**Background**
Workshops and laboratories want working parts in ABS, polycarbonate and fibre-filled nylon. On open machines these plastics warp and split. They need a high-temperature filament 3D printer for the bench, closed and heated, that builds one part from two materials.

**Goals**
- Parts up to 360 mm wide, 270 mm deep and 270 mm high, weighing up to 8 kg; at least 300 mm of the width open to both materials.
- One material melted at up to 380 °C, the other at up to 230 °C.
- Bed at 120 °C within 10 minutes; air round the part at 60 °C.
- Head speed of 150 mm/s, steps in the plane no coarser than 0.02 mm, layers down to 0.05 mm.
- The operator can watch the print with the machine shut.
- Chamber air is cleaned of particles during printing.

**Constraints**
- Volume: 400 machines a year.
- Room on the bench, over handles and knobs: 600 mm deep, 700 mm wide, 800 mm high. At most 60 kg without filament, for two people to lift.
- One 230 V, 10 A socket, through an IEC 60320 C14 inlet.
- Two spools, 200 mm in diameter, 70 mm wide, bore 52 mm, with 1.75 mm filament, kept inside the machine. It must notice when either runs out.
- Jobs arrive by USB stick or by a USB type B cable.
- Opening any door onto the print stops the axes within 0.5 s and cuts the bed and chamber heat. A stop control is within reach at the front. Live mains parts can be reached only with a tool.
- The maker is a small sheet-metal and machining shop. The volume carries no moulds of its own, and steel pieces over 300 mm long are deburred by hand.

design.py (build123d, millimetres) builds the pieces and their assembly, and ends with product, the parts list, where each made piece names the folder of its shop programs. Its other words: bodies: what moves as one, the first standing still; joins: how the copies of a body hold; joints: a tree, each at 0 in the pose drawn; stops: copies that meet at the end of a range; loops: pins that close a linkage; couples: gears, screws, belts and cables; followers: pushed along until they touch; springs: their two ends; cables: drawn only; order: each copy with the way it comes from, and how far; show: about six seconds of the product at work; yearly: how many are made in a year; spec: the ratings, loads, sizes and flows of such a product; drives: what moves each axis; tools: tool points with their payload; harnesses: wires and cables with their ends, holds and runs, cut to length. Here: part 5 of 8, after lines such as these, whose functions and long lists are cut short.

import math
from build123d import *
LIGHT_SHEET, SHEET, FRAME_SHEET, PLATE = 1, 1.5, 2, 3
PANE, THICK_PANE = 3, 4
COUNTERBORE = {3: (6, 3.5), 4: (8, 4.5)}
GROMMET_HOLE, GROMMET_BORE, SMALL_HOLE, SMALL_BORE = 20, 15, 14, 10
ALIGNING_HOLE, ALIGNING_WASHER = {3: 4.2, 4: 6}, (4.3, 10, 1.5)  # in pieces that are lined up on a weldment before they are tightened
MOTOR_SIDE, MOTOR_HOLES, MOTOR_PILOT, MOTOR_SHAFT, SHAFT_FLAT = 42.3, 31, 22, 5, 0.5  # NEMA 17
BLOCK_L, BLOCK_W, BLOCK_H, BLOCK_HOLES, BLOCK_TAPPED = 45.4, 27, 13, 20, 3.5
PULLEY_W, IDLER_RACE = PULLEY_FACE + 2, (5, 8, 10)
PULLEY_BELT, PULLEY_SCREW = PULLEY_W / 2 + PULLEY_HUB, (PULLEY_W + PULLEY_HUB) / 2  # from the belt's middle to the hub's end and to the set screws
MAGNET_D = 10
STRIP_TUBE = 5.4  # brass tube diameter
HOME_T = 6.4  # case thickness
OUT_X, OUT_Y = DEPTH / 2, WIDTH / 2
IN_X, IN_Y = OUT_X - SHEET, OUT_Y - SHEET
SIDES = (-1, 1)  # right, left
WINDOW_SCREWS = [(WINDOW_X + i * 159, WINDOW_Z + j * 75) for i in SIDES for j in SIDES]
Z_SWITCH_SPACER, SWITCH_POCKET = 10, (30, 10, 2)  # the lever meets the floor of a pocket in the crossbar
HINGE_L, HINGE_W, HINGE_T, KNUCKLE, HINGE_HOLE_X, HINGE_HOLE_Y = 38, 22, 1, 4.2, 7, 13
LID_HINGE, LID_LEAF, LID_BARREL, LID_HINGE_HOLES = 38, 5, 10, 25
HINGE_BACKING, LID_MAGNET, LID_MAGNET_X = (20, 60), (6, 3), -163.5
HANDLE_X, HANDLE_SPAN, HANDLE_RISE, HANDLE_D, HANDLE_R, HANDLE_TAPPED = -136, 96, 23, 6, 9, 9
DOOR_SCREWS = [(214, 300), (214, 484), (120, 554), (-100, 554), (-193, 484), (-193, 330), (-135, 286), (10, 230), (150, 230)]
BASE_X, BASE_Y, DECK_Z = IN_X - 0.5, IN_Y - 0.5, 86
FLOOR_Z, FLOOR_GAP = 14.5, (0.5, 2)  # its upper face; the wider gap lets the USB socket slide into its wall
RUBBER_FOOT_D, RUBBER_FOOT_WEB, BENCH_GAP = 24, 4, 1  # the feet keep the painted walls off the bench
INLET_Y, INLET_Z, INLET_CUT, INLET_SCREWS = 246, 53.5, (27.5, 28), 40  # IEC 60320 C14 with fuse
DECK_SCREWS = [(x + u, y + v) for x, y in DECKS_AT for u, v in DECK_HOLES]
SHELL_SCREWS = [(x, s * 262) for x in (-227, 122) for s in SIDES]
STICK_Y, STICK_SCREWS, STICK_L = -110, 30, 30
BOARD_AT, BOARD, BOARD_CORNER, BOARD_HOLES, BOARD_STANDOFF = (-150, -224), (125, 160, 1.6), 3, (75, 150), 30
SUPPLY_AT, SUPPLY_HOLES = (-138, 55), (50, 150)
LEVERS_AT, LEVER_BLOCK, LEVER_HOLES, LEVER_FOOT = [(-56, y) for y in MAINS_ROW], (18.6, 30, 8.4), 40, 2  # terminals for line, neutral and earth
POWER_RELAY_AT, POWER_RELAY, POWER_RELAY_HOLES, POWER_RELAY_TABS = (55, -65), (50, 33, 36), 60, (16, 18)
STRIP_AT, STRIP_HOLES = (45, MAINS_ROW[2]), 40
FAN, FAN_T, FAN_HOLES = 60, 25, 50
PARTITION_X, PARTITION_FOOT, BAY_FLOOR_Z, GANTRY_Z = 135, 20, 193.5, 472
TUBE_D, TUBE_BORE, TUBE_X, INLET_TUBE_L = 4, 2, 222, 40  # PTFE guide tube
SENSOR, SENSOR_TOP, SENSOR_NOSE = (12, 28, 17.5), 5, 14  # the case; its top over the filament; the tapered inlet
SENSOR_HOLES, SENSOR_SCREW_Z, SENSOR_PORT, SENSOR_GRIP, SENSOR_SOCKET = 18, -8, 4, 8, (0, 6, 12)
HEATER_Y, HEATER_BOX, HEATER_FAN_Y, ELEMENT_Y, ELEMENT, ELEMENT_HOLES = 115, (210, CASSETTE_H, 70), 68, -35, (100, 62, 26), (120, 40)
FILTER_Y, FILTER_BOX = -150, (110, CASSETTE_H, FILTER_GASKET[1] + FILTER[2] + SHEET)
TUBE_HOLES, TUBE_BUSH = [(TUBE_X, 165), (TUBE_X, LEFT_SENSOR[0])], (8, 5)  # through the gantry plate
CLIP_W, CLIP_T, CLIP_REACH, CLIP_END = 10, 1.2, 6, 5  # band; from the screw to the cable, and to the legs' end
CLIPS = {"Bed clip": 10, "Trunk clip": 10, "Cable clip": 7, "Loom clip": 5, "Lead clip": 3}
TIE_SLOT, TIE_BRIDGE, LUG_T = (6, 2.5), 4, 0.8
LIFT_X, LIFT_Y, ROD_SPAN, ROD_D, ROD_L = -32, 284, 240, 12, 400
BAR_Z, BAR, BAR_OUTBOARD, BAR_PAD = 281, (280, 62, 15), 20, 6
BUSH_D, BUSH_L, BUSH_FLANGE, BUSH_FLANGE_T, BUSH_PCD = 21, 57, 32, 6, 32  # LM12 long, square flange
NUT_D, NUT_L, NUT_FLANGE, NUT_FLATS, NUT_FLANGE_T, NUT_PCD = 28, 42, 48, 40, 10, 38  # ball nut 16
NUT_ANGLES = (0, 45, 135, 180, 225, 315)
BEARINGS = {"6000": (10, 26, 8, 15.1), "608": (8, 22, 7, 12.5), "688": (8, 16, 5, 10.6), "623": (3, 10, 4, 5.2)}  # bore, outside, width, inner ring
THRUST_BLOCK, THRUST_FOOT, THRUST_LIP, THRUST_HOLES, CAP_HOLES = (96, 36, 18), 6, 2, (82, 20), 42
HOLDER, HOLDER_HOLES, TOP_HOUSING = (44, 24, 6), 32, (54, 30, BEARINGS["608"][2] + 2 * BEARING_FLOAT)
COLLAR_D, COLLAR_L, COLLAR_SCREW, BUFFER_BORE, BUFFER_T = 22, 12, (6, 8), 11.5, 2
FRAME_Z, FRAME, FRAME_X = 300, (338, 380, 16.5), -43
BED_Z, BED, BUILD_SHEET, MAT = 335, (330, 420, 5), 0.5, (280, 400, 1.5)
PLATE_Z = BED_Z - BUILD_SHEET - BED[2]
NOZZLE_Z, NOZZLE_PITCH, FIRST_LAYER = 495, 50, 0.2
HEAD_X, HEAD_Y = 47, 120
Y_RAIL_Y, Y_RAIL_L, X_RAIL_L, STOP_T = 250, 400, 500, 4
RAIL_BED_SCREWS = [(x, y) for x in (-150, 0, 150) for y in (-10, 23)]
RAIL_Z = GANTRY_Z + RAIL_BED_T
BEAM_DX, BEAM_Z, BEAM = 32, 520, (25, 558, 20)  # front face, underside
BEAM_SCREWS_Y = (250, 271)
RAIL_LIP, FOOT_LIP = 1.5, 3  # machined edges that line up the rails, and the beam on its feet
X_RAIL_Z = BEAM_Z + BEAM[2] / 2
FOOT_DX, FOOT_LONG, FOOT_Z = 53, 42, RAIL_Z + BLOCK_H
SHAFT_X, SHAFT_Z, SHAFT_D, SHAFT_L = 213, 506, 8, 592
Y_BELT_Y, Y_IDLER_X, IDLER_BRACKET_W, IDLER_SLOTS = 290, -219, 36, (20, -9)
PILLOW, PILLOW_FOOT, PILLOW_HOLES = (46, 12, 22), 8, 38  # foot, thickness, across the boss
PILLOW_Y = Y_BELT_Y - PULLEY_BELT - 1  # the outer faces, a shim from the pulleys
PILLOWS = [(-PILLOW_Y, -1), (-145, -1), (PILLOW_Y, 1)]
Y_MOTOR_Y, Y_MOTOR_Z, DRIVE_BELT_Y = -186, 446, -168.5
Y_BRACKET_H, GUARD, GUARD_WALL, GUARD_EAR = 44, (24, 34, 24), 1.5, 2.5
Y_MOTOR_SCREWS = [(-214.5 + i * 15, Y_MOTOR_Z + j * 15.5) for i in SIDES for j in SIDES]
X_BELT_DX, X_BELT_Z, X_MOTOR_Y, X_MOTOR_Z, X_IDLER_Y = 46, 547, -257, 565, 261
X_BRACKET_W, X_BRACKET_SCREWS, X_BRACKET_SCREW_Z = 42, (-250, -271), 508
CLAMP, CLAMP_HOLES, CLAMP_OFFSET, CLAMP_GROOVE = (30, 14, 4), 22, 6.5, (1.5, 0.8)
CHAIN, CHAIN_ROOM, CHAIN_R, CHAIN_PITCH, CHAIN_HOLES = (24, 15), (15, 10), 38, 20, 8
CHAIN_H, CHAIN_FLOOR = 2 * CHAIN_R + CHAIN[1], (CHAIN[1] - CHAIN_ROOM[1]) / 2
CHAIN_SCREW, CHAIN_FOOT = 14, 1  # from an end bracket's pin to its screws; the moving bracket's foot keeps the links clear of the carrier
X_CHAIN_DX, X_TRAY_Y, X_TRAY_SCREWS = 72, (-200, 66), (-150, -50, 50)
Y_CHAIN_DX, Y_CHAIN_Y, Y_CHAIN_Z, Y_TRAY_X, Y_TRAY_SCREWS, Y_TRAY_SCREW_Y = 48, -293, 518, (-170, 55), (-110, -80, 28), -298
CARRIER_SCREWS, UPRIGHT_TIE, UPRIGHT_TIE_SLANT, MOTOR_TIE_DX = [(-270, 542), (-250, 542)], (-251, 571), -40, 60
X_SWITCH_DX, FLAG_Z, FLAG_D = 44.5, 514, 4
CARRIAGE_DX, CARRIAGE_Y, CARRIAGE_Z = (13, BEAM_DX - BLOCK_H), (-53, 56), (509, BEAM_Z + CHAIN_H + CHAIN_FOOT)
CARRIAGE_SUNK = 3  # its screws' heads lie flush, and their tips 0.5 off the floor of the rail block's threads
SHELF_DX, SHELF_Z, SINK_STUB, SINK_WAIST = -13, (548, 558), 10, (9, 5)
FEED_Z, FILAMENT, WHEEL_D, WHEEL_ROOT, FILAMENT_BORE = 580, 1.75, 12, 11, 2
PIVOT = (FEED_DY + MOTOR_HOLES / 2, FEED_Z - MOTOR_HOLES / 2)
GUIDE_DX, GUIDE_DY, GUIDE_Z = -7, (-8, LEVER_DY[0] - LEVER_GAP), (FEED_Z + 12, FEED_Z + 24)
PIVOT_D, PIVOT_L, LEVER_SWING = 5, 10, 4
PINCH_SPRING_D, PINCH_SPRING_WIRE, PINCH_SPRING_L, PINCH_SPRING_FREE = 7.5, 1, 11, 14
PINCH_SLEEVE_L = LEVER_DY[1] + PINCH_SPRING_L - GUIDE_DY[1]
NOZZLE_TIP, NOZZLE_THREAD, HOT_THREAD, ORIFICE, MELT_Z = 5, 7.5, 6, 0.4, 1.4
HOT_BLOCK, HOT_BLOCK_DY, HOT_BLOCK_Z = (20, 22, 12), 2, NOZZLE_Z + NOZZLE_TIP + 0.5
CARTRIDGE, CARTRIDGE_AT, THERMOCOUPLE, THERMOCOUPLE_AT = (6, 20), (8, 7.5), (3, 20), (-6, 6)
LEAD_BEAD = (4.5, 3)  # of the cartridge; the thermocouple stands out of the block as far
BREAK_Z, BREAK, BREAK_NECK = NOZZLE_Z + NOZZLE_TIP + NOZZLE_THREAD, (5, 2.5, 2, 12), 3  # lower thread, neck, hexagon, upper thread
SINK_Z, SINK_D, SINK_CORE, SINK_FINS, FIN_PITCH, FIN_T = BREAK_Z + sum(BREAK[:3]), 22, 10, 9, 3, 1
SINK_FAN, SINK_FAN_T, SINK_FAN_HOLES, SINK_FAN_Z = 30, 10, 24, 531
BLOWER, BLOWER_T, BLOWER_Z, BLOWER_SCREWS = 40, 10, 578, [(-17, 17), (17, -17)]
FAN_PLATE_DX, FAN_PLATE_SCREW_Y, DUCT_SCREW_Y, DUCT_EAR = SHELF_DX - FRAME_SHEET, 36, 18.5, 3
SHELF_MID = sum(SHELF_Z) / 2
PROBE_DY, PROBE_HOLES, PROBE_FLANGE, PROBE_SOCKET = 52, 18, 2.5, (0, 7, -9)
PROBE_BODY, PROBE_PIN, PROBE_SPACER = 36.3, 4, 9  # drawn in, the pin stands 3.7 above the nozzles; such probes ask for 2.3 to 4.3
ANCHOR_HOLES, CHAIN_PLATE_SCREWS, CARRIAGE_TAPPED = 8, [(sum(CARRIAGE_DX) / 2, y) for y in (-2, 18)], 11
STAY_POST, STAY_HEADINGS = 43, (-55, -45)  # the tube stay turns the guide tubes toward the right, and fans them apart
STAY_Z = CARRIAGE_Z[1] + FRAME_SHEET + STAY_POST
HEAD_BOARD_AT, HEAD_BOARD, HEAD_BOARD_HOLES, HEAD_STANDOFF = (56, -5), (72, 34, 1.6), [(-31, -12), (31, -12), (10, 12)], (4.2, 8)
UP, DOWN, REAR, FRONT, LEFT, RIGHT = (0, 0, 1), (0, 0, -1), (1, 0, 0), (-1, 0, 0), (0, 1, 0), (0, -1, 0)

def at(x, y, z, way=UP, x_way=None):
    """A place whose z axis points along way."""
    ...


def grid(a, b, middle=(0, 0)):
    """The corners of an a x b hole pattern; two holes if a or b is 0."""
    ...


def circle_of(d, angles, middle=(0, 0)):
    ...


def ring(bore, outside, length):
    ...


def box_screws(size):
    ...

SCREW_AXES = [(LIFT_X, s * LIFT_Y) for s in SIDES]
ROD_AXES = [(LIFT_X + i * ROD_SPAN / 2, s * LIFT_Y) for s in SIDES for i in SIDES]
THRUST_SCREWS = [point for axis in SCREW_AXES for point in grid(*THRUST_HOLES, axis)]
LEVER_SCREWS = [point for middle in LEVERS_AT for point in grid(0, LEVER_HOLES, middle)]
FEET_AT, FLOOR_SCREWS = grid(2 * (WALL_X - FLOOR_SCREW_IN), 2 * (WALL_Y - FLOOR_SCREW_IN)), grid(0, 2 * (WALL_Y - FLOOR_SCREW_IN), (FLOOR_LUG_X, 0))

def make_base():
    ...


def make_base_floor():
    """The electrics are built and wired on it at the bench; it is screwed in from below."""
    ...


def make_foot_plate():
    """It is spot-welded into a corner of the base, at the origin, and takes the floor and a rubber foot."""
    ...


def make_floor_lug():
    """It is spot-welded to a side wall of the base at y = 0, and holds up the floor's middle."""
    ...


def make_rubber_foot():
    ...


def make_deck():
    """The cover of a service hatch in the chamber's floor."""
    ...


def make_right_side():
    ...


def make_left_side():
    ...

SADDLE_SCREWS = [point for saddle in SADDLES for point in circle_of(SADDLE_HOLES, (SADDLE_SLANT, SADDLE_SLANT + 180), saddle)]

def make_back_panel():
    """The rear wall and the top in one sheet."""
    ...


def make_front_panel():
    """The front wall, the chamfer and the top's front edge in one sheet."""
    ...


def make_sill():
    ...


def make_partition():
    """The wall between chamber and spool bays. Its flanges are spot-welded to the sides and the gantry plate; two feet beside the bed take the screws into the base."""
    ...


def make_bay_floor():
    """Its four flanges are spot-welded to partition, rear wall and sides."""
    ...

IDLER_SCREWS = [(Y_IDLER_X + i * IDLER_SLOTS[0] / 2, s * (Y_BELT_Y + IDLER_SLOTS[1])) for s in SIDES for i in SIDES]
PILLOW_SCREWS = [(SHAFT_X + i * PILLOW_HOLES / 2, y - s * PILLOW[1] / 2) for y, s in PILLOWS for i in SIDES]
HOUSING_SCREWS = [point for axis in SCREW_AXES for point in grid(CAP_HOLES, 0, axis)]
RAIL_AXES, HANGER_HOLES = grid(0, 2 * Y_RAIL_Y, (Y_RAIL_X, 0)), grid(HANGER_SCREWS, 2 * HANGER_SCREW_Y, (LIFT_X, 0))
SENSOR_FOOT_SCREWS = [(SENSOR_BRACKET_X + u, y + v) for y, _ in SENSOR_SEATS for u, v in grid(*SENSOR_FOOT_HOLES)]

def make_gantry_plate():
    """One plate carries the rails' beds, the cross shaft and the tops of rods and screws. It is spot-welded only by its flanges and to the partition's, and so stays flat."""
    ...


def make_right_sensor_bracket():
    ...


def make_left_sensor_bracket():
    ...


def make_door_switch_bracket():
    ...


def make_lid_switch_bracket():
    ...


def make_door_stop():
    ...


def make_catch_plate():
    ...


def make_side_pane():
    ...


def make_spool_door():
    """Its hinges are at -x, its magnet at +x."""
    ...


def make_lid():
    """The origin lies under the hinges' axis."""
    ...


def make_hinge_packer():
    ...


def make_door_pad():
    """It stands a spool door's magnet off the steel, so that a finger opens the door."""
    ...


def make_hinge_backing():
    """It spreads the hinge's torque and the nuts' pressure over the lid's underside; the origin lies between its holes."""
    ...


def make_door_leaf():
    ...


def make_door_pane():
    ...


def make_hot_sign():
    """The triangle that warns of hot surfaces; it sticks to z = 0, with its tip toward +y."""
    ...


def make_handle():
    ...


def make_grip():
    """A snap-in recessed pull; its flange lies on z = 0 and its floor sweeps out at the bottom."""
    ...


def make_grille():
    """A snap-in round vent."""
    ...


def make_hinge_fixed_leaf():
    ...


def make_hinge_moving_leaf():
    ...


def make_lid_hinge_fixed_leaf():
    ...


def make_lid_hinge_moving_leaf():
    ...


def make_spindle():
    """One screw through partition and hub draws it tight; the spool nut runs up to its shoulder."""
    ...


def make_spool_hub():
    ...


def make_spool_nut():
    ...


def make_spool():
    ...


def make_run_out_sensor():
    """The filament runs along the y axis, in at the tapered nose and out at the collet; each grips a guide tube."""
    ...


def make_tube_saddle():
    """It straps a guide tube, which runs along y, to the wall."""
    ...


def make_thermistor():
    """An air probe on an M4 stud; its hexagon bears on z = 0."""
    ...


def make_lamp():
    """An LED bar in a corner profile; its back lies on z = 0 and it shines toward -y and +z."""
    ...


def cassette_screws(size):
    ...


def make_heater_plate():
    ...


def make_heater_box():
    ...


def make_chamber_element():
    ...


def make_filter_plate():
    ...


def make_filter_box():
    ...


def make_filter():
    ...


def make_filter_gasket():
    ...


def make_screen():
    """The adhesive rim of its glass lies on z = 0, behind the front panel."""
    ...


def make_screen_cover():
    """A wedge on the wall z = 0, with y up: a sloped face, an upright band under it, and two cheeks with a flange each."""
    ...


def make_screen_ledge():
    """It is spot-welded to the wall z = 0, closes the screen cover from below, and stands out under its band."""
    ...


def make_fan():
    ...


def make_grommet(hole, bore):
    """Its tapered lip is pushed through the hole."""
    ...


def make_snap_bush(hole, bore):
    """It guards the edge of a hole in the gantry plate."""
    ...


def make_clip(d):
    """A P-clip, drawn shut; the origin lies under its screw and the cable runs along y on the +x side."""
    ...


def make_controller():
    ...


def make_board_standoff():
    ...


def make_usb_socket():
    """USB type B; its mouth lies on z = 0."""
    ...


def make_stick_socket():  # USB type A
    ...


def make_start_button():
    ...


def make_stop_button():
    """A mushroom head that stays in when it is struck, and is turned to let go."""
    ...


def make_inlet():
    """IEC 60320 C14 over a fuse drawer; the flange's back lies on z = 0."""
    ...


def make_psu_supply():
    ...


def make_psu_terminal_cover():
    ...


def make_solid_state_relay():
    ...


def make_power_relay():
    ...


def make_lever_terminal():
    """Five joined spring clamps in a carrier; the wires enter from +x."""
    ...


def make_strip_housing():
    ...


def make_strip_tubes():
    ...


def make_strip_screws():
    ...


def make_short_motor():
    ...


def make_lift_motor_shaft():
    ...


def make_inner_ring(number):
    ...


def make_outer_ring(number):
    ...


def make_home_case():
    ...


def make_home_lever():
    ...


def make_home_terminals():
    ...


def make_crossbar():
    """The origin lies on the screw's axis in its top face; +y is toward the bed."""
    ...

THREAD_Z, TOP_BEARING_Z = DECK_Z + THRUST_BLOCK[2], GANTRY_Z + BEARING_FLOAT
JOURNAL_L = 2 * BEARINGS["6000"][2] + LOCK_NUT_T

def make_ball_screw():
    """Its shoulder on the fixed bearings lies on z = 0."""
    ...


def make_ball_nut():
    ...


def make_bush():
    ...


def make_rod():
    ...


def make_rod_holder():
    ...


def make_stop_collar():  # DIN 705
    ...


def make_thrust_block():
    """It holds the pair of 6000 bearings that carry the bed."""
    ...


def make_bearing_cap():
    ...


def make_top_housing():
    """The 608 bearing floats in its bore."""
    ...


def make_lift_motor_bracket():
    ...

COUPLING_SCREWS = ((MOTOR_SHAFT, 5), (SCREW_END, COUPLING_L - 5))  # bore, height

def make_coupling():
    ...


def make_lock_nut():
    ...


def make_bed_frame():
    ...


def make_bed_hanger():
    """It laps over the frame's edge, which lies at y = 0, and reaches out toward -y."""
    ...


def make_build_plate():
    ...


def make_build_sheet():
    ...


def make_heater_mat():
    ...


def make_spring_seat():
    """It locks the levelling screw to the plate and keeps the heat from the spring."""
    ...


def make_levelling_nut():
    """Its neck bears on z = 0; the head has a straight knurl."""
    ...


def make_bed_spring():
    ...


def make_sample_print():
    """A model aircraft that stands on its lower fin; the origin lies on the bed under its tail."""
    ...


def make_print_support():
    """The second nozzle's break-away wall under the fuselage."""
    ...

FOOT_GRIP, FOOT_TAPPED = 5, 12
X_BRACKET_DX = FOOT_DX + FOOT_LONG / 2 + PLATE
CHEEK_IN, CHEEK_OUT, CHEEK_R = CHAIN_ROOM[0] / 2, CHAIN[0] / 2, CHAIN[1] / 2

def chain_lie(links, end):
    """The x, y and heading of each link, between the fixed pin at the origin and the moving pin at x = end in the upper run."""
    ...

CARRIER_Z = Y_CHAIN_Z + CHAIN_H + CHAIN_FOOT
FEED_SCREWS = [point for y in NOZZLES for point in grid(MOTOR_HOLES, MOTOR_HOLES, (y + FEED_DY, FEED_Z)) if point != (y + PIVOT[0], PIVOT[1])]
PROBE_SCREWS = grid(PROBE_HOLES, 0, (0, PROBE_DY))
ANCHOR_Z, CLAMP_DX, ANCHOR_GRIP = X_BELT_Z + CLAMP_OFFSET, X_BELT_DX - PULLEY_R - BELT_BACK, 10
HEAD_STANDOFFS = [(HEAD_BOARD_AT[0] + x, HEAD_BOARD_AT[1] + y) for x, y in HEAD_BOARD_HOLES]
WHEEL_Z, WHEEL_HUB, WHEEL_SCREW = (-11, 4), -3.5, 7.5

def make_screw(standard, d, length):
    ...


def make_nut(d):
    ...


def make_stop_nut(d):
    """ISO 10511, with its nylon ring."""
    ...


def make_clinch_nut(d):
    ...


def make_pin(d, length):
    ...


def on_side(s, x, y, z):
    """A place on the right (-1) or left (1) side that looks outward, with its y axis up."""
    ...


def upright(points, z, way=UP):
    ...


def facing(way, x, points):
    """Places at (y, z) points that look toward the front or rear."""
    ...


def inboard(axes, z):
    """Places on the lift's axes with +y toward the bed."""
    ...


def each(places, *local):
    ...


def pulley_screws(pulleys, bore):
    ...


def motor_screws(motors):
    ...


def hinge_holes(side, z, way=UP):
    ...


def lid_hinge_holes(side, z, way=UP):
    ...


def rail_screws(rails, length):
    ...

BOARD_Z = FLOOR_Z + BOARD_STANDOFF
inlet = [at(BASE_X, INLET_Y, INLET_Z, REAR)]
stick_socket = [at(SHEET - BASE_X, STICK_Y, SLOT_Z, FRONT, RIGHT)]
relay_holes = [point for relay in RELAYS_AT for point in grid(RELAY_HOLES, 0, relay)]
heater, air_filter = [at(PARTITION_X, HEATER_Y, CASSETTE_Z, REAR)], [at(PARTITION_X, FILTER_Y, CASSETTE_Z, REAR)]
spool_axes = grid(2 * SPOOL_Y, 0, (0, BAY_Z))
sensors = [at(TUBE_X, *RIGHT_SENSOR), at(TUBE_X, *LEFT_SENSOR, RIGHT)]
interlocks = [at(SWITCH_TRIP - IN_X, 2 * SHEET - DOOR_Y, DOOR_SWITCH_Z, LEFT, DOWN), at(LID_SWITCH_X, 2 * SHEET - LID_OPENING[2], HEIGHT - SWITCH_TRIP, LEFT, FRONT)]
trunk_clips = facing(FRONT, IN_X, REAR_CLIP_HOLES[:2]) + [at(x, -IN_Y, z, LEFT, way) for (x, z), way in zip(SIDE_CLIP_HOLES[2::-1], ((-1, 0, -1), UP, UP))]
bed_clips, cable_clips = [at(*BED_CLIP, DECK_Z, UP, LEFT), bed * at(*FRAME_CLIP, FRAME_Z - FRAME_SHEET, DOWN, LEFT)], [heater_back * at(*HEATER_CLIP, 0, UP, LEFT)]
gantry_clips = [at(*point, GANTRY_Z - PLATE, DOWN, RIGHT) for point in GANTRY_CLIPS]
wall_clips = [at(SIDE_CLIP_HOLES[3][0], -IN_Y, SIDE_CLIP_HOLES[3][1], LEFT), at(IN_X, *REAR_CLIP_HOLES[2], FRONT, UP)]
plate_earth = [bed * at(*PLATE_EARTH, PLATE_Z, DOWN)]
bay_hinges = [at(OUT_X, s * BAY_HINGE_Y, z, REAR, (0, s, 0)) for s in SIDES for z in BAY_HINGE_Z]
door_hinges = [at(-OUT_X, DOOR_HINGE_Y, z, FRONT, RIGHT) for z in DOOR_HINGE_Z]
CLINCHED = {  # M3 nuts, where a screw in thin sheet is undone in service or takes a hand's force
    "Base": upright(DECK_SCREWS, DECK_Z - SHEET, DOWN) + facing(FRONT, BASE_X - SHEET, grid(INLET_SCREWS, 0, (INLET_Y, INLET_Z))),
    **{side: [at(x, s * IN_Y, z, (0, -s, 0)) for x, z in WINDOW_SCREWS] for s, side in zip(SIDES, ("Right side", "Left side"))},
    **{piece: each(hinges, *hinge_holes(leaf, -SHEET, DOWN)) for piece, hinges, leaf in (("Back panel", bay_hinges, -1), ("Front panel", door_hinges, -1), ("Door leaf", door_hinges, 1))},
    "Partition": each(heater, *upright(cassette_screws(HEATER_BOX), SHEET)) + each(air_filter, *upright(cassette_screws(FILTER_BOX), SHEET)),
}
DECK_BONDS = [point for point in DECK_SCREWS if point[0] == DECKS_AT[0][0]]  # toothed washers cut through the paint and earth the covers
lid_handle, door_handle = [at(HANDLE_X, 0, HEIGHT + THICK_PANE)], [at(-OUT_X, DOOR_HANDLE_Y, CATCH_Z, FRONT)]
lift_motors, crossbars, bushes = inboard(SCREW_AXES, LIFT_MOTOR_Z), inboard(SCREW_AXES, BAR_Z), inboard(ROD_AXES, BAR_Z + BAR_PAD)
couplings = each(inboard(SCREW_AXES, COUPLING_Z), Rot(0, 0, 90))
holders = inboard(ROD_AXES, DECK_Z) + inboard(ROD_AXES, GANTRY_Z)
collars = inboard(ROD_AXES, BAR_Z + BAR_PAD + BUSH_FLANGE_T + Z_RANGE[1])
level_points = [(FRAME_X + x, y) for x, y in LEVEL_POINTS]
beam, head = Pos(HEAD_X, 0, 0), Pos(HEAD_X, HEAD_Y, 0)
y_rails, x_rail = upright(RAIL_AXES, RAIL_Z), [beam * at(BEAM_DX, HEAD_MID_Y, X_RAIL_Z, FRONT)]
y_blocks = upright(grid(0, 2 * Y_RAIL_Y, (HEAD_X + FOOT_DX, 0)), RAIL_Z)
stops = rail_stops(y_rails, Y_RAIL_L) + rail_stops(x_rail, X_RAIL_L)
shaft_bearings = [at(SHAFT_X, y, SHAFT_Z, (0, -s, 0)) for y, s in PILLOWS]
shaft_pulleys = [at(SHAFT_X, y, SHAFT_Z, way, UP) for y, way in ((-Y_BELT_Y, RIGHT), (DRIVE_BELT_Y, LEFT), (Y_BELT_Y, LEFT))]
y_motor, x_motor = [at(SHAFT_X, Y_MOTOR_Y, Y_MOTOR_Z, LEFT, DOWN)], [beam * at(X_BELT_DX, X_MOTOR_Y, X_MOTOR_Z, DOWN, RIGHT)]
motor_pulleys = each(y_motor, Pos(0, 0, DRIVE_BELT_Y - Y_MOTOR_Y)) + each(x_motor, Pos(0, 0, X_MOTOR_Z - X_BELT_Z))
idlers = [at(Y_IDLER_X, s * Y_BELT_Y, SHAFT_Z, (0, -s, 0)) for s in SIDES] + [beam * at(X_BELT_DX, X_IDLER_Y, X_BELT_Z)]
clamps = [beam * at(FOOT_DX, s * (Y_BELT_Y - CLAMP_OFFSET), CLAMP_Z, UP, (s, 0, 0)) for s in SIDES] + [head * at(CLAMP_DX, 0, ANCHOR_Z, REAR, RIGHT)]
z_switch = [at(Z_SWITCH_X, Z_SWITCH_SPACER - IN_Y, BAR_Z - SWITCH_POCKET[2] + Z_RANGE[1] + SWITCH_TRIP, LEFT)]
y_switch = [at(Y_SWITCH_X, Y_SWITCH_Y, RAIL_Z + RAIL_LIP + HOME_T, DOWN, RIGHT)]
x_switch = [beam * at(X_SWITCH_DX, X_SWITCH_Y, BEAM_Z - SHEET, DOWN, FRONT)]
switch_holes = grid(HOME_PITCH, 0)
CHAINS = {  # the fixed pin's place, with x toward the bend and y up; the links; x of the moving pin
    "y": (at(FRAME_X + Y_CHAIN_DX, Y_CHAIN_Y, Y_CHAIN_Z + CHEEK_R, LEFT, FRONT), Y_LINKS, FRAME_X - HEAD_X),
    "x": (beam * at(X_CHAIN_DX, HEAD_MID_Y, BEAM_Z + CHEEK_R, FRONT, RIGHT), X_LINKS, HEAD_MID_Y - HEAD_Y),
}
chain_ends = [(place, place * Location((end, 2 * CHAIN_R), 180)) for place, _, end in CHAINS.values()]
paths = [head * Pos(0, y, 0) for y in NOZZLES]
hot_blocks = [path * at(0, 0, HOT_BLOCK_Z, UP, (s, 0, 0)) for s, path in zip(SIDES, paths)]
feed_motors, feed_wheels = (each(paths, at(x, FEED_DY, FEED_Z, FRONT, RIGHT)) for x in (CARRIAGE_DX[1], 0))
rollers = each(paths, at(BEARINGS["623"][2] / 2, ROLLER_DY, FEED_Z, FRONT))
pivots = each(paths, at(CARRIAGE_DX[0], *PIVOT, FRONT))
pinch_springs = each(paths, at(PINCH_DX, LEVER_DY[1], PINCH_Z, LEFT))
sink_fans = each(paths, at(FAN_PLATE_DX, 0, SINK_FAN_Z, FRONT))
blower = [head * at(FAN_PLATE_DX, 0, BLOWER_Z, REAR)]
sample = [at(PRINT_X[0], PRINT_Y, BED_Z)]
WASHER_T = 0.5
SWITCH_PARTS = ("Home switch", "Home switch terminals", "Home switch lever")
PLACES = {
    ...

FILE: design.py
    "Lock nut": upright(SCREW_AXES, THREAD_Z - JOURNAL_L),
    "Thrust block": upright(SCREW_AXES, DECK_Z),
    **dict.fromkeys(["Fixed bearing inner", "Fixed bearing outer"], each(upright(SCREW_AXES, DECK_Z + THRUST_LIP), Pos(0, 0, BEARINGS["6000"][2]), Pos(0, 0, 0))),
    "Bearing cap": upright(SCREW_AXES, THREAD_Z),
    "Ball screw": each(inboard(SCREW_AXES, THREAD_Z), Rot(0, 0, 90)),
    "Ball nut": crossbars,
    **dict.fromkeys(["Top bearing inner", "Top bearing outer"], upright(SCREW_AXES, TOP_BEARING_Z)),
    "Top housing": upright(SCREW_AXES, GANTRY_Z),
    "Housing washer": upright(HOUSING_SCREWS, GANTRY_Z + TOP_HOUSING[2]),
    "Guide rod": upright(ROD_AXES, DECK_Z),
    "Rod holder": holders,
    "Holder washer": each(holders, *upright(grid(HOLDER_HOLES, 0), HOLDER[2])),
    "Buffer": upright(ROD_AXES, DECK_Z + HOLDER[2]),
    "Stop collar": collars,
    "Linear bush": bushes,
    "Crossbar": crossbars,
    "Hanger spacer": upright(HANGER_HOLES, BAR_Z),
    "Bed hanger": inboard(grid(0, FRAME[1], (LIFT_X, 0)), FRAME_Z),
    "Bed frame": [at(FRAME_X, 0, FRAME_Z)],
    "Bed spring": upright(level_points, FRAME_Z),
    "Spring seat": upright(level_points, PLATE_Z),
    "Levelling nut": upright(level_points, FRAME_Z - FRAME_SHEET, DOWN),
    "Build plate": [at(FRAME_X, 0, PLATE_Z)],
    "Heater mat": [at(FRAME_X, 0, PLATE_Z)],
    "Earth washer": plate_earth,
    "Deck washer": upright(DECK_BONDS, DECK_Z + LIGHT_SHEET),
    "Small clinch nut": sum(CLINCHED.values(), []),
    "Build sheet": [at(FRAME_X, 0, BED_Z - BUILD_SHEET)],
    "Sample print": sample,
    "Print support": sample,
    **dict.fromkeys(SWITCH_PARTS, z_switch + y_switch + x_switch),
    "Switch spacer": each(z_switch, *upright(switch_holes, -Z_SWITCH_SPACER)),
    "Switch nut": each(z_switch, *upright(switch_holes, HOME_T)),

    "Rail bed": inboard(RAIL_AXES, RAIL_Z),
    "Y rail": y_rails,
    "Y block": y_blocks,
    "X rail": x_rail,
    "X block": [head * at(BEAM_DX, 0, X_RAIL_Z, FRONT)],
    "Rail stop": stops,
    "Cross shaft": [at(SHAFT_X, 0, SHAFT_Z)],
    "Pillow block": [at(SHAFT_X, y, GANTRY_Z, UP, (s, 0, 0)) for y, s in PILLOWS],
    **dict.fromkeys(["Shaft bearing inner", "Shaft bearing outer"], shaft_bearings),
    "Shaft shim": [on_side(s, SHAFT_X, PILLOW_Y, SHAFT_Z) for s in SIDES],
    "Shaft pulley": each(shaft_pulleys, Pos(0, 0, -PULLEY_BELT)),
    "Y motor": y_motor,
    "Y motor shaft": y_motor,
    "Y motor bracket": [at(SHAFT_X, Y_MOTOR_Y, Y_MOTOR_Z)],
    "Pulley guard": [at(SHAFT_X, Y_MOTOR_Y + PLATE, Y_MOTOR_Z, LEFT, FRONT)],
    "Motor pulley": each(motor_pulleys, Pos(0, 0, -PULLEY_BELT)),
    "Drive belt": [at(SHAFT_X, DRIVE_BELT_Y, Y_MOTOR_Z, LEFT, UP)],
    "Y belt": [at(SHAFT_X, s * Y_BELT_Y, SHAFT_Z, LEFT, FRONT) for s in SIDES],
    "Idler bracket": [at(Y_IDLER_X, s * Y_BELT_Y, GANTRY_Z, UP, (s, 0, 0)) for s in SIDES],
    "Idler": idlers,
    "Idler race": each(idlers, Pos(0, 0, -IDLER_RACE[2] / 2)),
    "Idler spacer": [beam * at(X_BELT_DX, X_IDLER_Y, BEAM_Z + BEAM[2])],
    "Belt clamp": clamps,
    "Right foot": [beam * at(FOOT_DX, -Y_RAIL_Y, FOOT_Z)],
    "Left foot": [beam * at(FOOT_DX, Y_RAIL_Y, FOOT_Z)],
    "Beam": [beam * at(BEAM_DX, 0, BEAM_Z)],
    "X motor": x_motor,
    "X motor shaft": x_motor,
    "X motor bracket": [beam * at(X_BELT_DX, X_MOTOR_Y, X_MOTOR_Z)],
    "X belt": [beam * at(X_BELT_DX, X_MOTOR_Y, X_BELT_Z, UP, LEFT)],
    "X chain tray": [beam * at(0, 0, BEAM_Z)],
    "X chain carrier": [head * at(0, 0, CARRIAGE_Z[1])],
    "Stay post": each([head], *upright(CHAIN_PLATE_SCREWS, STAY_Z - STAY_POST)),
    "Tube stay": [head * at(0, 0, STAY_Z)],
    "Y chain tray": [at(0, Y_CHAIN_Y, GANTRY_Z)],
    "Y chain carrier": [beam * at(X_BRACKET_DX, Y_CHAIN_Y, CARRIER_Z)],
    "Drag chain fixed end": [fixed for fixed, _ in chain_ends],
    "Drag chain link": [place * Location((x, y), heading) for place, links, end in CHAINS.values() for x, y, heading in chain_lie(links, end)],
    "Drag chain moving end": [moving for _, moving in chain_ends],

    "Carriage": [head * at(0, 0, FEED_Z)],
    "Switch pin": [head * at(CARRIAGE_DX[0], 0, FLAG_Z, REAR)],
    "Belt anchor": [head * at(CARRIAGE_DX[1], 0, ANCHOR_Z)],
    "Head standoff": each([head], *upright(HEAD_STANDOFFS, CARRIAGE_Z[1])),
    "Head board": [head * at(*HEAD_BOARD_AT, CARRIAGE_Z[1] + HEAD_STANDOFF[1])],
    "Feed motor": [feed_motors[0], feed_motors[1] * Rot(0, 0, 90)],
    "Feed motor shaft": feed_motors,
    "Feed wheel": feed_wheels,
    "Feed lever": each(paths, at(0, *PIVOT, REAR)),
    "Pivot sleeve": pivots,
    "Feeder washer": each(pivots, Pos(0, 0, PIVOT_L)) + each(pinch_springs, Pos(0, 0, PINCH_SPRING_L)),
    **dict.fromkeys(["Roller inner", "Roller outer"], rollers),
    "Pinch spring": pinch_springs,
    "Pinch sleeve": each(pinch_springs, Pos(0, 0, PINCH_SPRING_L - PINCH_SLEEVE_L)),
    "Tube fitting": each(paths, Pos(0, 0, GUIDE_Z[1])),
    "Filament": each(paths, Pos(0, 0, NOZZLE_Z + MELT_Z - 0.07)),
    "Heat sink": each(paths, Pos(0, 0, SINK_Z)),
    "Sink liner": each(paths, Pos(0, 0, BREAK_Z + sum(BREAK))),
    "Heat break": each(paths, Pos(0, 0, BREAK_Z)),
    "Copper heater block": hot_blocks[:1],
    "Aluminium heater block": hot_blocks[1:],
    "Steel nozzle": each(paths[:1], Pos(0, 0, NOZZLE_Z)),
    "Brass nozzle": each(paths[1:], Pos(0, 0, NOZZLE_Z)),
    "Cartridge heater": [block * at(-s * CARTRIDGE[1] / 2, *CARTRIDGE_AT, (s, 0, 0)) for s, block in zip(SIDES, hot_blocks)],
    "Thermocouple": [block * at(s * (HOT_BLOCK[0] / 2 + LEAD_BEAD[1] - THERMOCOUPLE[1]), *THERMOCOUPLE_AT, (s, 0, 0)) for s, block in zip(SIDES, hot_blocks)],
    "Fan plate": [head * at(FAN_PLATE_DX, 0, SINK_FAN_Z, REAR)],
    "Sink fan": sink_fans,
    "Part blower": blower,
    "Part duct": [head * at(0, 0, NOZZLE_Z)],
    "Probe": [head * at(0, PROBE_DY, SHELF_Z[0] - PROBE_SPACER)],
    "Probe spacer": each([head], *upright(PROBE_SCREWS, SHELF_Z[0] - PROBE_SPACER)),
}

CAP, BUTTON, SUNK, SET, HEX = "ISO4762", "ISO7380", "ISO10642", "ISO4026", "ISO4017"
# Set screws, and all screws of lift, gantry and head, go in with medium thread lock; levelling screws and those of the heater blocks go in without.
SCREWS = {  # standard, thread, length, places
    "Deck screw": (BUTTON, 3, 6, [at(*point, DECK_Z + LIGHT_SHEET + WASHER_T * (point in DECK_BONDS)) for point in DECK_SCREWS]),
    "Floor screw": (BUTTON, 4, 8, upright(FLOOR_SCREWS, FLOOR_Z - SHEET, DOWN)),
    "Rubber foot screw": (BUTTON, 4, 12, upright(FEET_AT, FLOOR_Z - SHEET - RUBBER_FOOT_WEB, DOWN)),
    "Inlet screw": (BUTTON, 3, 8, each(inlet, *upright(grid(INLET_SCREWS, 0), 3))),
    "Supply screw": (BUTTON, 4, 5, upright(grid(*SUPPLY_HOLES, SUPPLY_AT), FLOOR_Z - SHEET, DOWN)),
    "Relay screw": (CAP, 4, 8, upright(relay_holes, FLOOR_Z + 3)),
    "Power relay screw": (CAP, 3, 5, upright(grid(POWER_RELAY_HOLES, 0, POWER_RELAY_AT), FLOOR_Z + 2)),
    "Strip screw": (CAP, 3, 10, upright(grid(0, STRIP_HOLES, STRIP_AT), FLOOR_Z + STRIP_TUBE + 2)),
    "Terminal screw": (CAP, 3, 5, upright(LEVER_SCREWS, FLOOR_Z + LEVER_FOOT)),
    "Board screw": (BUTTON, 3, 6, upright(grid(*BOARD_HOLES, BOARD_AT), BOARD_Z + BOARD[2])),
    "Standoff screw": (BUTTON, 3, 6, upright(grid(*BOARD_HOLES, BOARD_AT), FLOOR_Z - SHEET, DOWN)),
    "Socket screw": (BUTTON, 3, 8, each(stick_socket, *upright(grid(STICK_SCREWS, 0), SHEET))),
    "Fan screw": (BUTTON, 4, 35, each(PLACES["Fan nut"], at(0, 0, -FAN_T - SHEET, DOWN))),
    "Shell screw": (CAP, 4, 8, upright(SHELL_SCREWS, DECK_Z + SHEET)),
    "Pane screw": (BUTTON, 3, 6, [on_side(s, x, OUT_Y + PANE, z) for s in SIDES for x, z in WINDOW_SCREWS]),
    "Hinge screw": (BUTTON, 3, 5, each(bay_hinges + door_hinges, *hinge_holes(-1, HINGE_T))),
    "Door hinge screw": (BUTTON, 3, 5, each(door_hinges, *hinge_holes(1, HINGE_T))),
    "Spool door screw": (BUTTON, 3, 8, each(bay_hinges, *hinge_holes(1, HINGE_T + PANE))),
    "Door pane screw": (BUTTON, 3, 10, facing(FRONT, -OUT_X, DOOR_SCREWS)),
    "Lid handle screw": (BUTTON, 3, 10, each(lid_handle, *upright(grid(0, HANDLE_SPAN), -THICK_PANE, DOWN))),
    "Door handle screw": (BUTTON, 3, 8, each(door_handle, *upright(grid(0, HANDLE_SPAN), -SHEET, DOWN))),
    "Lid hinge screw": (SUNK, 4, 16, lid_hinge_holes(-1, LID_LEAF) + lid_hinge_holes(1, LID_LEAF)),
    "Spindle screw": (BUTTON, 5, 20, facing(FRONT, PARTITION_X, spool_axes)),
    "Sensor screw": (BUTTON, 3, 16, each(sensors, *facing(REAR, SENSOR[0] / 2, grid(SENSOR_HOLES, 0, (0, SENSOR_SCREW_Z))))),
    "Sensor bracket screw": (BUTTON, 3, 5, [at(*point, GANTRY_Z - PLATE - FRAME_SHEET, DOWN) for point in SENSOR_FOOT_SCREWS]),
    "Saddle screw": (BUTTON, 3, 4, facing(FRONT, IN_X - 2 * CLIP_T, SADDLE_SCREWS)),
    "Clip screw": (BUTTON, 3, 4, each(trunk_clips + wall_clips, Pos(0, 0, 2 * CLIP_T))),  # flush with the outside; these and the saddles' hold only nylon, at 0.2 N m
    "Inner clip screw": (BUTTON, 3, 5, each(gantry_clips + bed_clips + cable_clips, Pos(0, 0, 2 * CLIP_T))),
    "Door switch screw": (CAP, 2, 8, each(interlocks, *upright(switch_holes, HOME_T))),
    "Plate earth screw": (BUTTON, 3, 6, each(plate_earth, Pos(0, 0, WASHER_T + LUG_T))),
    "Element screw": (BUTTON, 4, 10, each(heater, *upright(grid(*ELEMENT_HOLES, (ELEMENT_Y, 0)), -SHEET, DOWN))),
    "Box screw": (BUTTON, 3, 6, [screw for place, size in ((heater, HEATER_BOX), (air_filter, FILTER_BOX)) for screw in each(place, *upright(box_screws(size), -SHEET, DOWN))]),
    "Cassette screw": (BUTTON, 3, 6, each(heater, *upright(cassette_screws(HEATER_BOX), -SHEET, DOWN)) + each(air_filter, *upright(cassette_screws(FILTER_BOX), -SHEET, DOWN))),
    "Filter fan screw": (CAP, 3, 30, each(air_filter, *upright(grid(FAN_HOLES, FAN_HOLES), FILTER_BOX[2] + FAN_T))),
    "Lift motor screw": (CAP, 3, 6, motor_screws(lift_motors)),
    "Coupling screw": (SET, 4, 6, each(couplings, *[at(bore / 2 - SHAFT_FLAT + 6, 0, z, REAR) for bore, z in COUPLING_SCREWS])),
    "Thrust block screw": (CAP, 4, 12, upright(THRUST_SCREWS, DECK_Z + THRUST_FOOT)),
    "Bearing cap screw": (CAP, 3, 8, upright(HOUSING_SCREWS, THREAD_Z + SHEET)),
    "Top housing screw": (BUTTON, 4, 16, each(PLACES["Housing washer"], Pos(0, 0, ALIGNING_WASHER[2]))),
    "Holder screw": (BUTTON, 4, 12, each(PLACES["Holder washer"], Pos(0, 0, ALIGNING_WASHER[2]))),  # the upper ones and the housings' are tightened with the bed at the top
    "Holder set screw": (SET, 3, 6, each(holders, at(0, ROD_D / 2 + 6, HOLDER[2] / 2, LEFT))),
    "Collar screw": (SET, *COLLAR_SCREW, each(collars, at(0, ROD_D / 2 + COLLAR_SCREW[1], COLLAR_L / 2, LEFT))),
    "Ball nut screw": (BUTTON, 5, 20, each(crossbars, *upright(circle_of(NUT_PCD, NUT_ANGLES), NUT_FLANGE_T))),
    "Bush screw": (CAP, 4, 10, each(bushes, *upright(circle_of(BUSH_PCD, range(45, 360, 90)), BUSH_FLANGE_T - 4.1))),
    "Hanger screw": (BUTTON, 5, 30, upright(HANGER_HOLES, FRAME_Z + PLATE)),
    "Levelling screw": (SUNK, 4, 45, upright(level_points, PLATE_Z + BED[2])),
    "Z switch screw": (CAP, 2, 20, each(z_switch, *upright(switch_holes, -Z_SWITCH_SPACER - SHEET, DOWN))),
    "Switch screw": (CAP, 2, 12, each(y_switch, *upright(switch_holes, 0, DOWN)) + each(x_switch, *upright(switch_holes, HOME_T))),
    "Rail bed screw": (BUTTON, 3, 12, each(PLACES["Rail bed"], *[at(x, y, RAIL_LIP * (y > 0)) for x, y in RAIL_BED_SCREWS])),  # the left bed's are tightened once the beam has run from end to end
    "Y rail screw": (CAP, 3, 8, rail_screws(y_rails, Y_RAIL_L)),
    "X rail screw": (CAP, 3, 8, rail_screws(x_rail, X_RAIL_L)),
    "Stop screw": (SUNK, 3, 16, each(stops, Pos(0, 0, STOP_T))),
    "Pillow screw": (CAP, 4, 12, upright(PILLOW_SCREWS, GANTRY_Z + PILLOW_FOOT)),
    "Shaft pulley screw": (SET, 3, 4, pulley_screws(shaft_pulleys, SHAFT_D)),
    "Motor pulley screw": (SET, 3, 4, pulley_screws(motor_pulleys, MOTOR_SHAFT)),
    "Y motor screw": (CAP, 3, 6, motor_screws(y_motor)),
    "Guard screw": (BUTTON, 3, 5, each(PLACES["Pulley guard"], *upright(grid(MOTOR_HOLES, 0), GUARD_EAR))),
    "Y bracket screw": (BUTTON, 4, 6, facing(REAR, OUT_X, Y_MOTOR_SCREWS)),
    "Idler bracket screw": (CAP, 4, 8, upright(IDLER_SCREWS, GANTRY_Z + PLATE)),
    "Y idler screw": (BUTTON, 5, 16, each(idlers[:2], Pos(0, 0, IDLER_RACE[2] / 2))),
    "X idler screw": (BUTTON, 5, 20, each(idlers[2:], Pos(0, 0, IDLER_RACE[2] / 2))),
    "Clamp screw": (CAP, 3, 10, each(clamps, *upright(grid(CLAMP_HOLES, 0), CLAMP[2]))),
    "Foot screw": (CAP, 3, 8, each(y_blocks, *upright(grid(BLOCK_HOLES, BLOCK_HOLES), BLOCK_H + FOOT_GRIP))),
    "Beam screw": (CAP, 4, 25, [beam * at(X_BELT_DX, s * y, BEAM_Z + BEAM[2] - COUNTERBORE[4][1]) for s in SIDES for y in BEAM_SCREWS_Y]),
    "X motor screw": (CAP, 3, 6, motor_screws(x_motor)),

    "X bracket screw": (BUTTON, 4, 10, [beam * at(X_BRACKET_DX, y, X_BRACKET_SCREW_Z, REAR) for y in X_BRACKET_SCREWS]),
    "X tray screw": (BUTTON, 3, 6, [beam * at(X_SWITCH_DX, y, BEAM_Z - SHEET, DOWN) for y in X_TRAY_SCREWS]),
    "Y tray screw": (CAP, 3, 6, [at(x, Y_TRAY_SCREW_Y, GANTRY_Z + SHEET) for x in Y_TRAY_SCREWS]),
    "Chain screw": (BUTTON, 3, 6, [end * at(s * CHAIN_SCREW, CHAIN_FLOOR - CHEEK_R, z, LEFT) for ends in chain_ends for s, end in zip(SIDES, ends) for z, _ in grid(CHAIN_HOLES, 0)]),
    "Carrier screw": (BUTTON, 3, 8, facing(REAR, HEAD_X + X_BRACKET_DX + SHEET, CARRIER_SCREWS)),
    "Stay screw": (CAP, 3, 55, each([head], *upright(CHAIN_PLATE_SCREWS, STAY_Z + FRAME_SHEET))),
    "Head board screw": (BUTTON, 3, 6, each(PLACES["Head board"], *upright(HEAD_BOARD_HOLES, HEAD_BOARD[2]))),
    "Carriage screw": (CAP, 3, 6, each([head], *facing(FRONT, CARRIAGE_DX[0] + CARRIAGE_SUNK, grid(BLOCK_HOLES, BLOCK_HOLES, (0, X_RAIL_Z))))),
    "Anchor screw": (CAP, 3, 16, each([head], *facing(REAR, CARRIAGE_DX[1] + ANCHOR_GRIP, grid(ANCHOR_HOLES, 0, (0, ANCHOR_Z))))),
    "Feed motor screw": (CAP, 3, 6, each([head], *facing(FRONT, CARRIAGE_DX[0] + COUNTERBORE[3][1], FEED_SCREWS))),
    "Wheel screw": (SET, 3, 4, each(feed_wheels, at(MOTOR_SHAFT / 2 - SHAFT_FLAT + 4, 0, -WHEEL_SCREW, REAR))),
    "Pivot screw": (CAP, 3, 20, each(pivots, Pos(0, 0, PIVOT_L + WASHER_T))),
    "Roller screw": (CAP, 3, 12, each(rollers, Pos(0, 0, BEARINGS["623"][2]))),
    "Pinch screw": (HEX, 3, 25, each(pinch_springs, Pos(0, 0, PINCH_SPRING_L + WASHER_T))),
    "Sink screw": (SET, 4, 6, each(paths, at(-SINK_WAIST[0] / 2 - 6, 0, SHELF_MID, FRONT))),
    "Block screw": (SET, 3, 4, each(hot_blocks, *[at(0, y, z - d / 2 - 4, DOWN) for (d, _), (y, z) in ((CARTRIDGE, CARTRIDGE_AT), (THERMOCOUPLE, THERMOCOUPLE_AT))])),
    "Fan plate screw": (CAP, 3, 8, [head * at(FAN_PLATE_DX, s * FAN_PLATE_SCREW_Y, SHELF_MID, FRONT) for s in SIDES]),
    "Duct screw": (CAP, 3, 10, [head * at(FAN_PLATE_DX - DUCT_EAR, s * DUCT_SCREW_Y, SHELF_MID, FRONT) for s in SIDES]),
    "Sink fan screw": (BUTTON, 3, 12, each(sink_fans, *upright(grid(SINK_FAN_HOLES, SINK_FAN_HOLES), SINK_FAN_T))),
    "Blower screw": (CAP, 2, 12, each(blower, *upright(BLOWER_SCREWS, -BLOWER_T, DOWN))),
    "Probe screw": (CAP, 3, 20, each(PLACES["Probe"], *upright(grid(PROBE_HOLES, 0), -PROBE_FLANGE, DOWN))),
}
PLACES.update({name: screw[3] for name, screw in SCREWS.items()})


def placed(name, piece):
    return [place * piece for place in PLACES[name]]


def screws(name):
    return placed(name, make_screw(*SCREWS[name][:3]))


if __name__ == "__main__":
    assembly = Compound(children=[
        *placed("Base", make_base()),  # Base
        *placed("Base floor", make_base_floor()),  # Base floor
        *placed("Foot plate", make_foot_plate()),  # Foot plate
        *placed("Floor lug", make_floor_lug()),  # Floor lug
        *placed("Floor clinch nut", make_clinch_nut(4)),  # Floor clinch nut
        *placed("Rubber foot", make_rubber_foot()),  # Rubber foot
        *placed("Clinch nut", make_clinch_nut(4)),  # Clinch nut
        *placed("Deck", make_deck()),  # Deck
        *placed("Grommet", make_grommet(GROMMET_HOLE, GROMMET_BORE)),  # Grommet
        *placed("Small grommet", make_grommet(SMALL_HOLE, SMALL_BORE)),  # Small grommet
        *placed("Earth stud", make_pin(4, 12)),  # Earth stud
        *placed("Earth nut", make_nut(4)),  # Earth nut
        *placed("Lug nut", make_stop_nut(4)),  # Lug nut
        *placed("Mains inlet", make_inlet()),  # Mains inlet
        *placed("Power supply", make_psu_supply()),  # Power supply
        *placed("Power supply cover", make_psu_terminal_cover()),  # Power supply cover
        *placed("Solid state relay", make_solid_state_relay()),  # Solid state relay
        *placed("Power relay", make_power_relay()),  # Power relay
        *placed("Lever terminal", make_lever_terminal()),  # Lever terminal
        *placed("Terminal strip", make_strip_housing()),  # Terminal strip
        *placed("Terminal strip tubes", make_strip_tubes()),  # Terminal strip tubes
        *placed("Terminal strip screws", make_strip_screws()),  # Terminal strip screws
        *placed("Board standoff", make_board_standoff()),  # Board standoff
        *placed("Controller", make_controller()),  # Controller
        *placed("USB socket", make_usb_socket()),  # USB socket
        *placed("Stick socket", make_stick_socket()),  # Stick socket
        *placed("Start button", make_start_button()),  # Start button
        *placed("Stop button", make_stop_button()),  # Stop button
        *placed("Button nut", make_nut(16)),  # Button nut
        *placed("Fan", make_fan()),  # Fan
        *placed("Chamber fan", make_fan()),  # Chamber fan
        *placed("Fan nut", make_stop_nut(4)),  # Fan nut
        *placed("Right side", make_right_side()),  # Right side
        *placed("Left side", make_left_side()),  # Left side
        *placed("Back panel", make_back_panel()),  # Back panel
        *placed("Front panel", make_front_panel()),  # Front panel
        *placed("Sill", make_sill()),  # Sill
        *placed("Partition", make_partition()),  # Partition
        *placed("Bay floor", make_bay_floor()),  # Bay floor
        *placed("Gantry plate", make_gantry_plate()),  # Gantry plate
        *placed("Right sensor bracket", make_right_sensor_bracket()),  # Right sensor bracket
        *placed("Left sensor bracket", make_left_sensor_bracket()),  # Left sensor bracket
        *placed("Door switch bracket", make_door_switch_bracket()),  # Door switch bracket
        *placed("Lid switch bracket", make_lid_switch_bracket()),  # Lid switch bracket
        *placed("Door stop", make_door_stop()),  # Door stop
        *placed("Catch plate", make_catch_plate()),  # Catch plate
        *placed("Catch magnet", make_pin(MAGNET_D, PLATE)),  # Catch magnet
        *placed("Side pane", make_side_pane()),  # Side pane
        *placed("Grip", make_grip()),  # Grip
        *placed("Grille", make_grille()),  # Grille
        *placed("Spool door", make_spool_door()),  # Spool door
        *placed("Spool door magnet", make_pin(MAGNET_D, PANE)),  # Spool door magnet
        *placed("Spool door pad", make_door_pad()),  # Spool door pad
        *placed("Spool door nut", make_stop_nut(3)),  # Spool door nut
        *placed("Hinge fixed leaf", make_hinge_fixed_leaf()),  # Hinge fixed leaf
        *placed("Hinge moving leaf", make_hinge_moving_leaf()),  # Hinge moving leaf
        *placed("Door leaf", make_door_leaf()),  # Door leaf
        *placed("Door pane", make_door_pane()),  # Door pane
        *placed("Door pane nut", make_stop_nut(3)),  # Door pane nut
        *placed("Lid", make_lid()),  # Lid
        *placed("Handle", make_handle()),  # Handle
        *placed("Hot sign", make_hot_sign()),  # Hot sign
        *placed("Hinge packer", make_hinge_packer()),  # Hinge packer
        *placed("Lid hinge fixed leaf", make_lid_hinge_fixed_leaf()),  # Lid hinge fixed leaf
        *placed("Lid hinge moving leaf", make_lid_hinge_moving_leaf()),  # Lid hinge moving leaf
        *placed("Hinge backing", make_hinge_backing()),  # Hinge backing
        *placed("Lid hinge nut", make_stop_nut(4)),  # Lid hinge nut
        *placed("Lid magnet", make_pin(*LID_MAGNET)),  # Lid magnet
        *placed("Top clinch nut", make_clinch_nut(4)),  # Top clinch nut
        *placed("Door switch", make_home_case()),  # Door switch
        *placed("Door switch terminals", make_home_terminals()),  # Door switch terminals
        *placed("Door switch lever", make_home_lever()),  # Door switch lever
        *placed("Lamp", make_lamp()),  # Lamp
        *placed("Chamber thermistor", make_thermistor()),  # Chamber thermistor
        *placed("Thermistor nut", make_nut(4)),  # Thermistor nut
        *placed("Gantry grommet", make_snap_bush(GROMMET_HOLE, GROMMET_BORE + 1)),  # Gantry grommet
        *placed("Switch grommet", make_snap_bush(*TUBE_BUSH)),  # Switch grommet
        *placed("Trunk clip", make_clip(CLIPS["Trunk clip"])),  # Trunk clip
        *placed("Bed clip", make_clip(CLIPS["Bed clip"])),  # Bed clip
        *placed("Cable clip", make_clip(CLIPS["Cable clip"])),  # Cable clip
        *placed("Loom clip", make_clip(CLIPS["Loom clip"])),  # Loom clip
        *placed("Lead clip", make_clip(CLIPS["Lead clip"])),  # Lead clip
        *placed("Clinch stud", make_pin(3, 8)),  # Clinch stud
        *placed("Stud nut", make_nut(3)),  # Stud nut
        *placed("Spool hub", make_spool_hub()),  # Spool hub
        *placed("Spindle", make_spindle()),  # Spindle
        *placed("Spool", make_spool()),  # Spool
        *placed("Spool nut", make_spool_nut()),  # Spool nut
        *placed("Run-out sensor", make_run_out_sensor()),  # Run-out sensor
        *placed("Inlet tube", ring(TUBE_BORE, TUBE_D, INLET_TUBE_L)),  # Inlet tube
        *placed("Tube grommet", make_snap_bush(*TUBE_BUSH)),  # Tube grommet
        *placed("Tube saddle", make_tube_saddle()),  # Tube saddle
        *placed("Heater plate", make_heater_plate()),  # Heater plate
        *placed("Heater box", make_heater_box()),  # Heater box
        *placed("Chamber element", make_chamber_element()),  # Chamber element
        *placed("Element nut", make_nut(4)),  # Element nut
        *placed("Filter plate", make_filter_plate()),  # Filter plate
        *placed("Filter box", make_filter_box()),  # Filter box
        *placed("Filter", make_filter()),  # Filter
        *placed("Filter gasket", make_filter_gasket()),  # Filter gasket
        *placed("Touch screen", make_screen()),  # Touch screen
        *placed("Screen cover", make_screen_cover()),  # Screen cover
        *placed("Screen ledge", make_screen_ledge()),  # Screen ledge
        *placed("Lift motor", make_short_motor()),  # Lift motor
        *placed("Lift motor shaft", make_lift_motor_shaft()),  # Lift motor shaft
        *placed("Lift motor bracket", make_lift_motor_bracket()),  # Lift motor bracket
        *placed("Coupling", make_coupling()),  # Coupling
        *placed("Lock nut", make_lock_nut()),  # Lock nut
        *placed("Thrust block", make_thrust_block()),  # Thrust block
        *placed("Fixed bearing inner", make_inner_ring("6000")),  # Fixed bearing inner
        *placed("Fixed bearing outer", make_outer_ring("6000")),  # Fixed bearing outer
        *placed("Bearing cap", make_bearing_cap()),  # Bearing cap
        *placed("Ball screw", make_ball_screw()),  # Ball screw
        *placed("Ball nut", make_ball_nut()),  # Ball nut
        *placed("Top bearing inner", make_inner_ring("608")),  # Top bearing inner
        *placed("Top bearing outer", make_outer_ring("608")),  # Top bearing outer
        *placed("Top housing", make_top_housing()),  # Top housing
        *placed("Housing washer", ring(*ALIGNING_WASHER)),  # Housing washer
        *placed("Guide rod", make_rod()),  # Guide rod
        *placed("Rod holder", make_rod_holder()),  # Rod holder
        *placed("Holder washer", ring(*ALIGNING_WASHER)),  # Holder washer
        *placed("Buffer", ring(BUFFER_BORE, BUSH_D, BUFFER_T)),  # Buffer
        *placed("Stop collar", make_stop_collar()),  # Stop collar
        *placed("Linear bush", make_bush()),  # Linear bush
        *placed("Crossbar", make_crossbar()),  # Crossbar
        *placed("Hanger spacer", ring(5.3, 10, FRAME_Z - BAR_Z)),  # Hanger spacer
        *placed("Bed hanger", make_bed_hanger()),  # Bed hanger
        *placed("Bed frame", make_bed_frame()),  # Bed frame
        *placed("Bed spring", make_bed_spring()),  # Bed spring
        *placed("Spring seat", make_spring_seat()),  # Spring seat
        *placed("Levelling nut", make_levelling_nut()),  # Levelling nut
        *placed("Build plate", make_build_plate()),  # Build plate
        *placed("Heater mat", make_heater_mat()),  # Heater mat
        *placed("Earth washer", ring(3.2, 6, WASHER_T)),  # Earth washer
        *placed("Deck washer", ring(3.2, 6, WASHER_T)),  # Deck washer
        *placed("Small clinch nut", make_clinch_nut(3)),  # Small clinch nut
        *placed("Build sheet", make_build_sheet()),  # Build sheet
        *placed("Sample print", make_sample_print()),  # Sample print
        *placed("Print support", make_print_support()),  # Print support
        *placed("Home switch", make_home_case()),  # Home switch
        *placed("Home switch terminals", make_home_terminals()),  # Home switch terminals
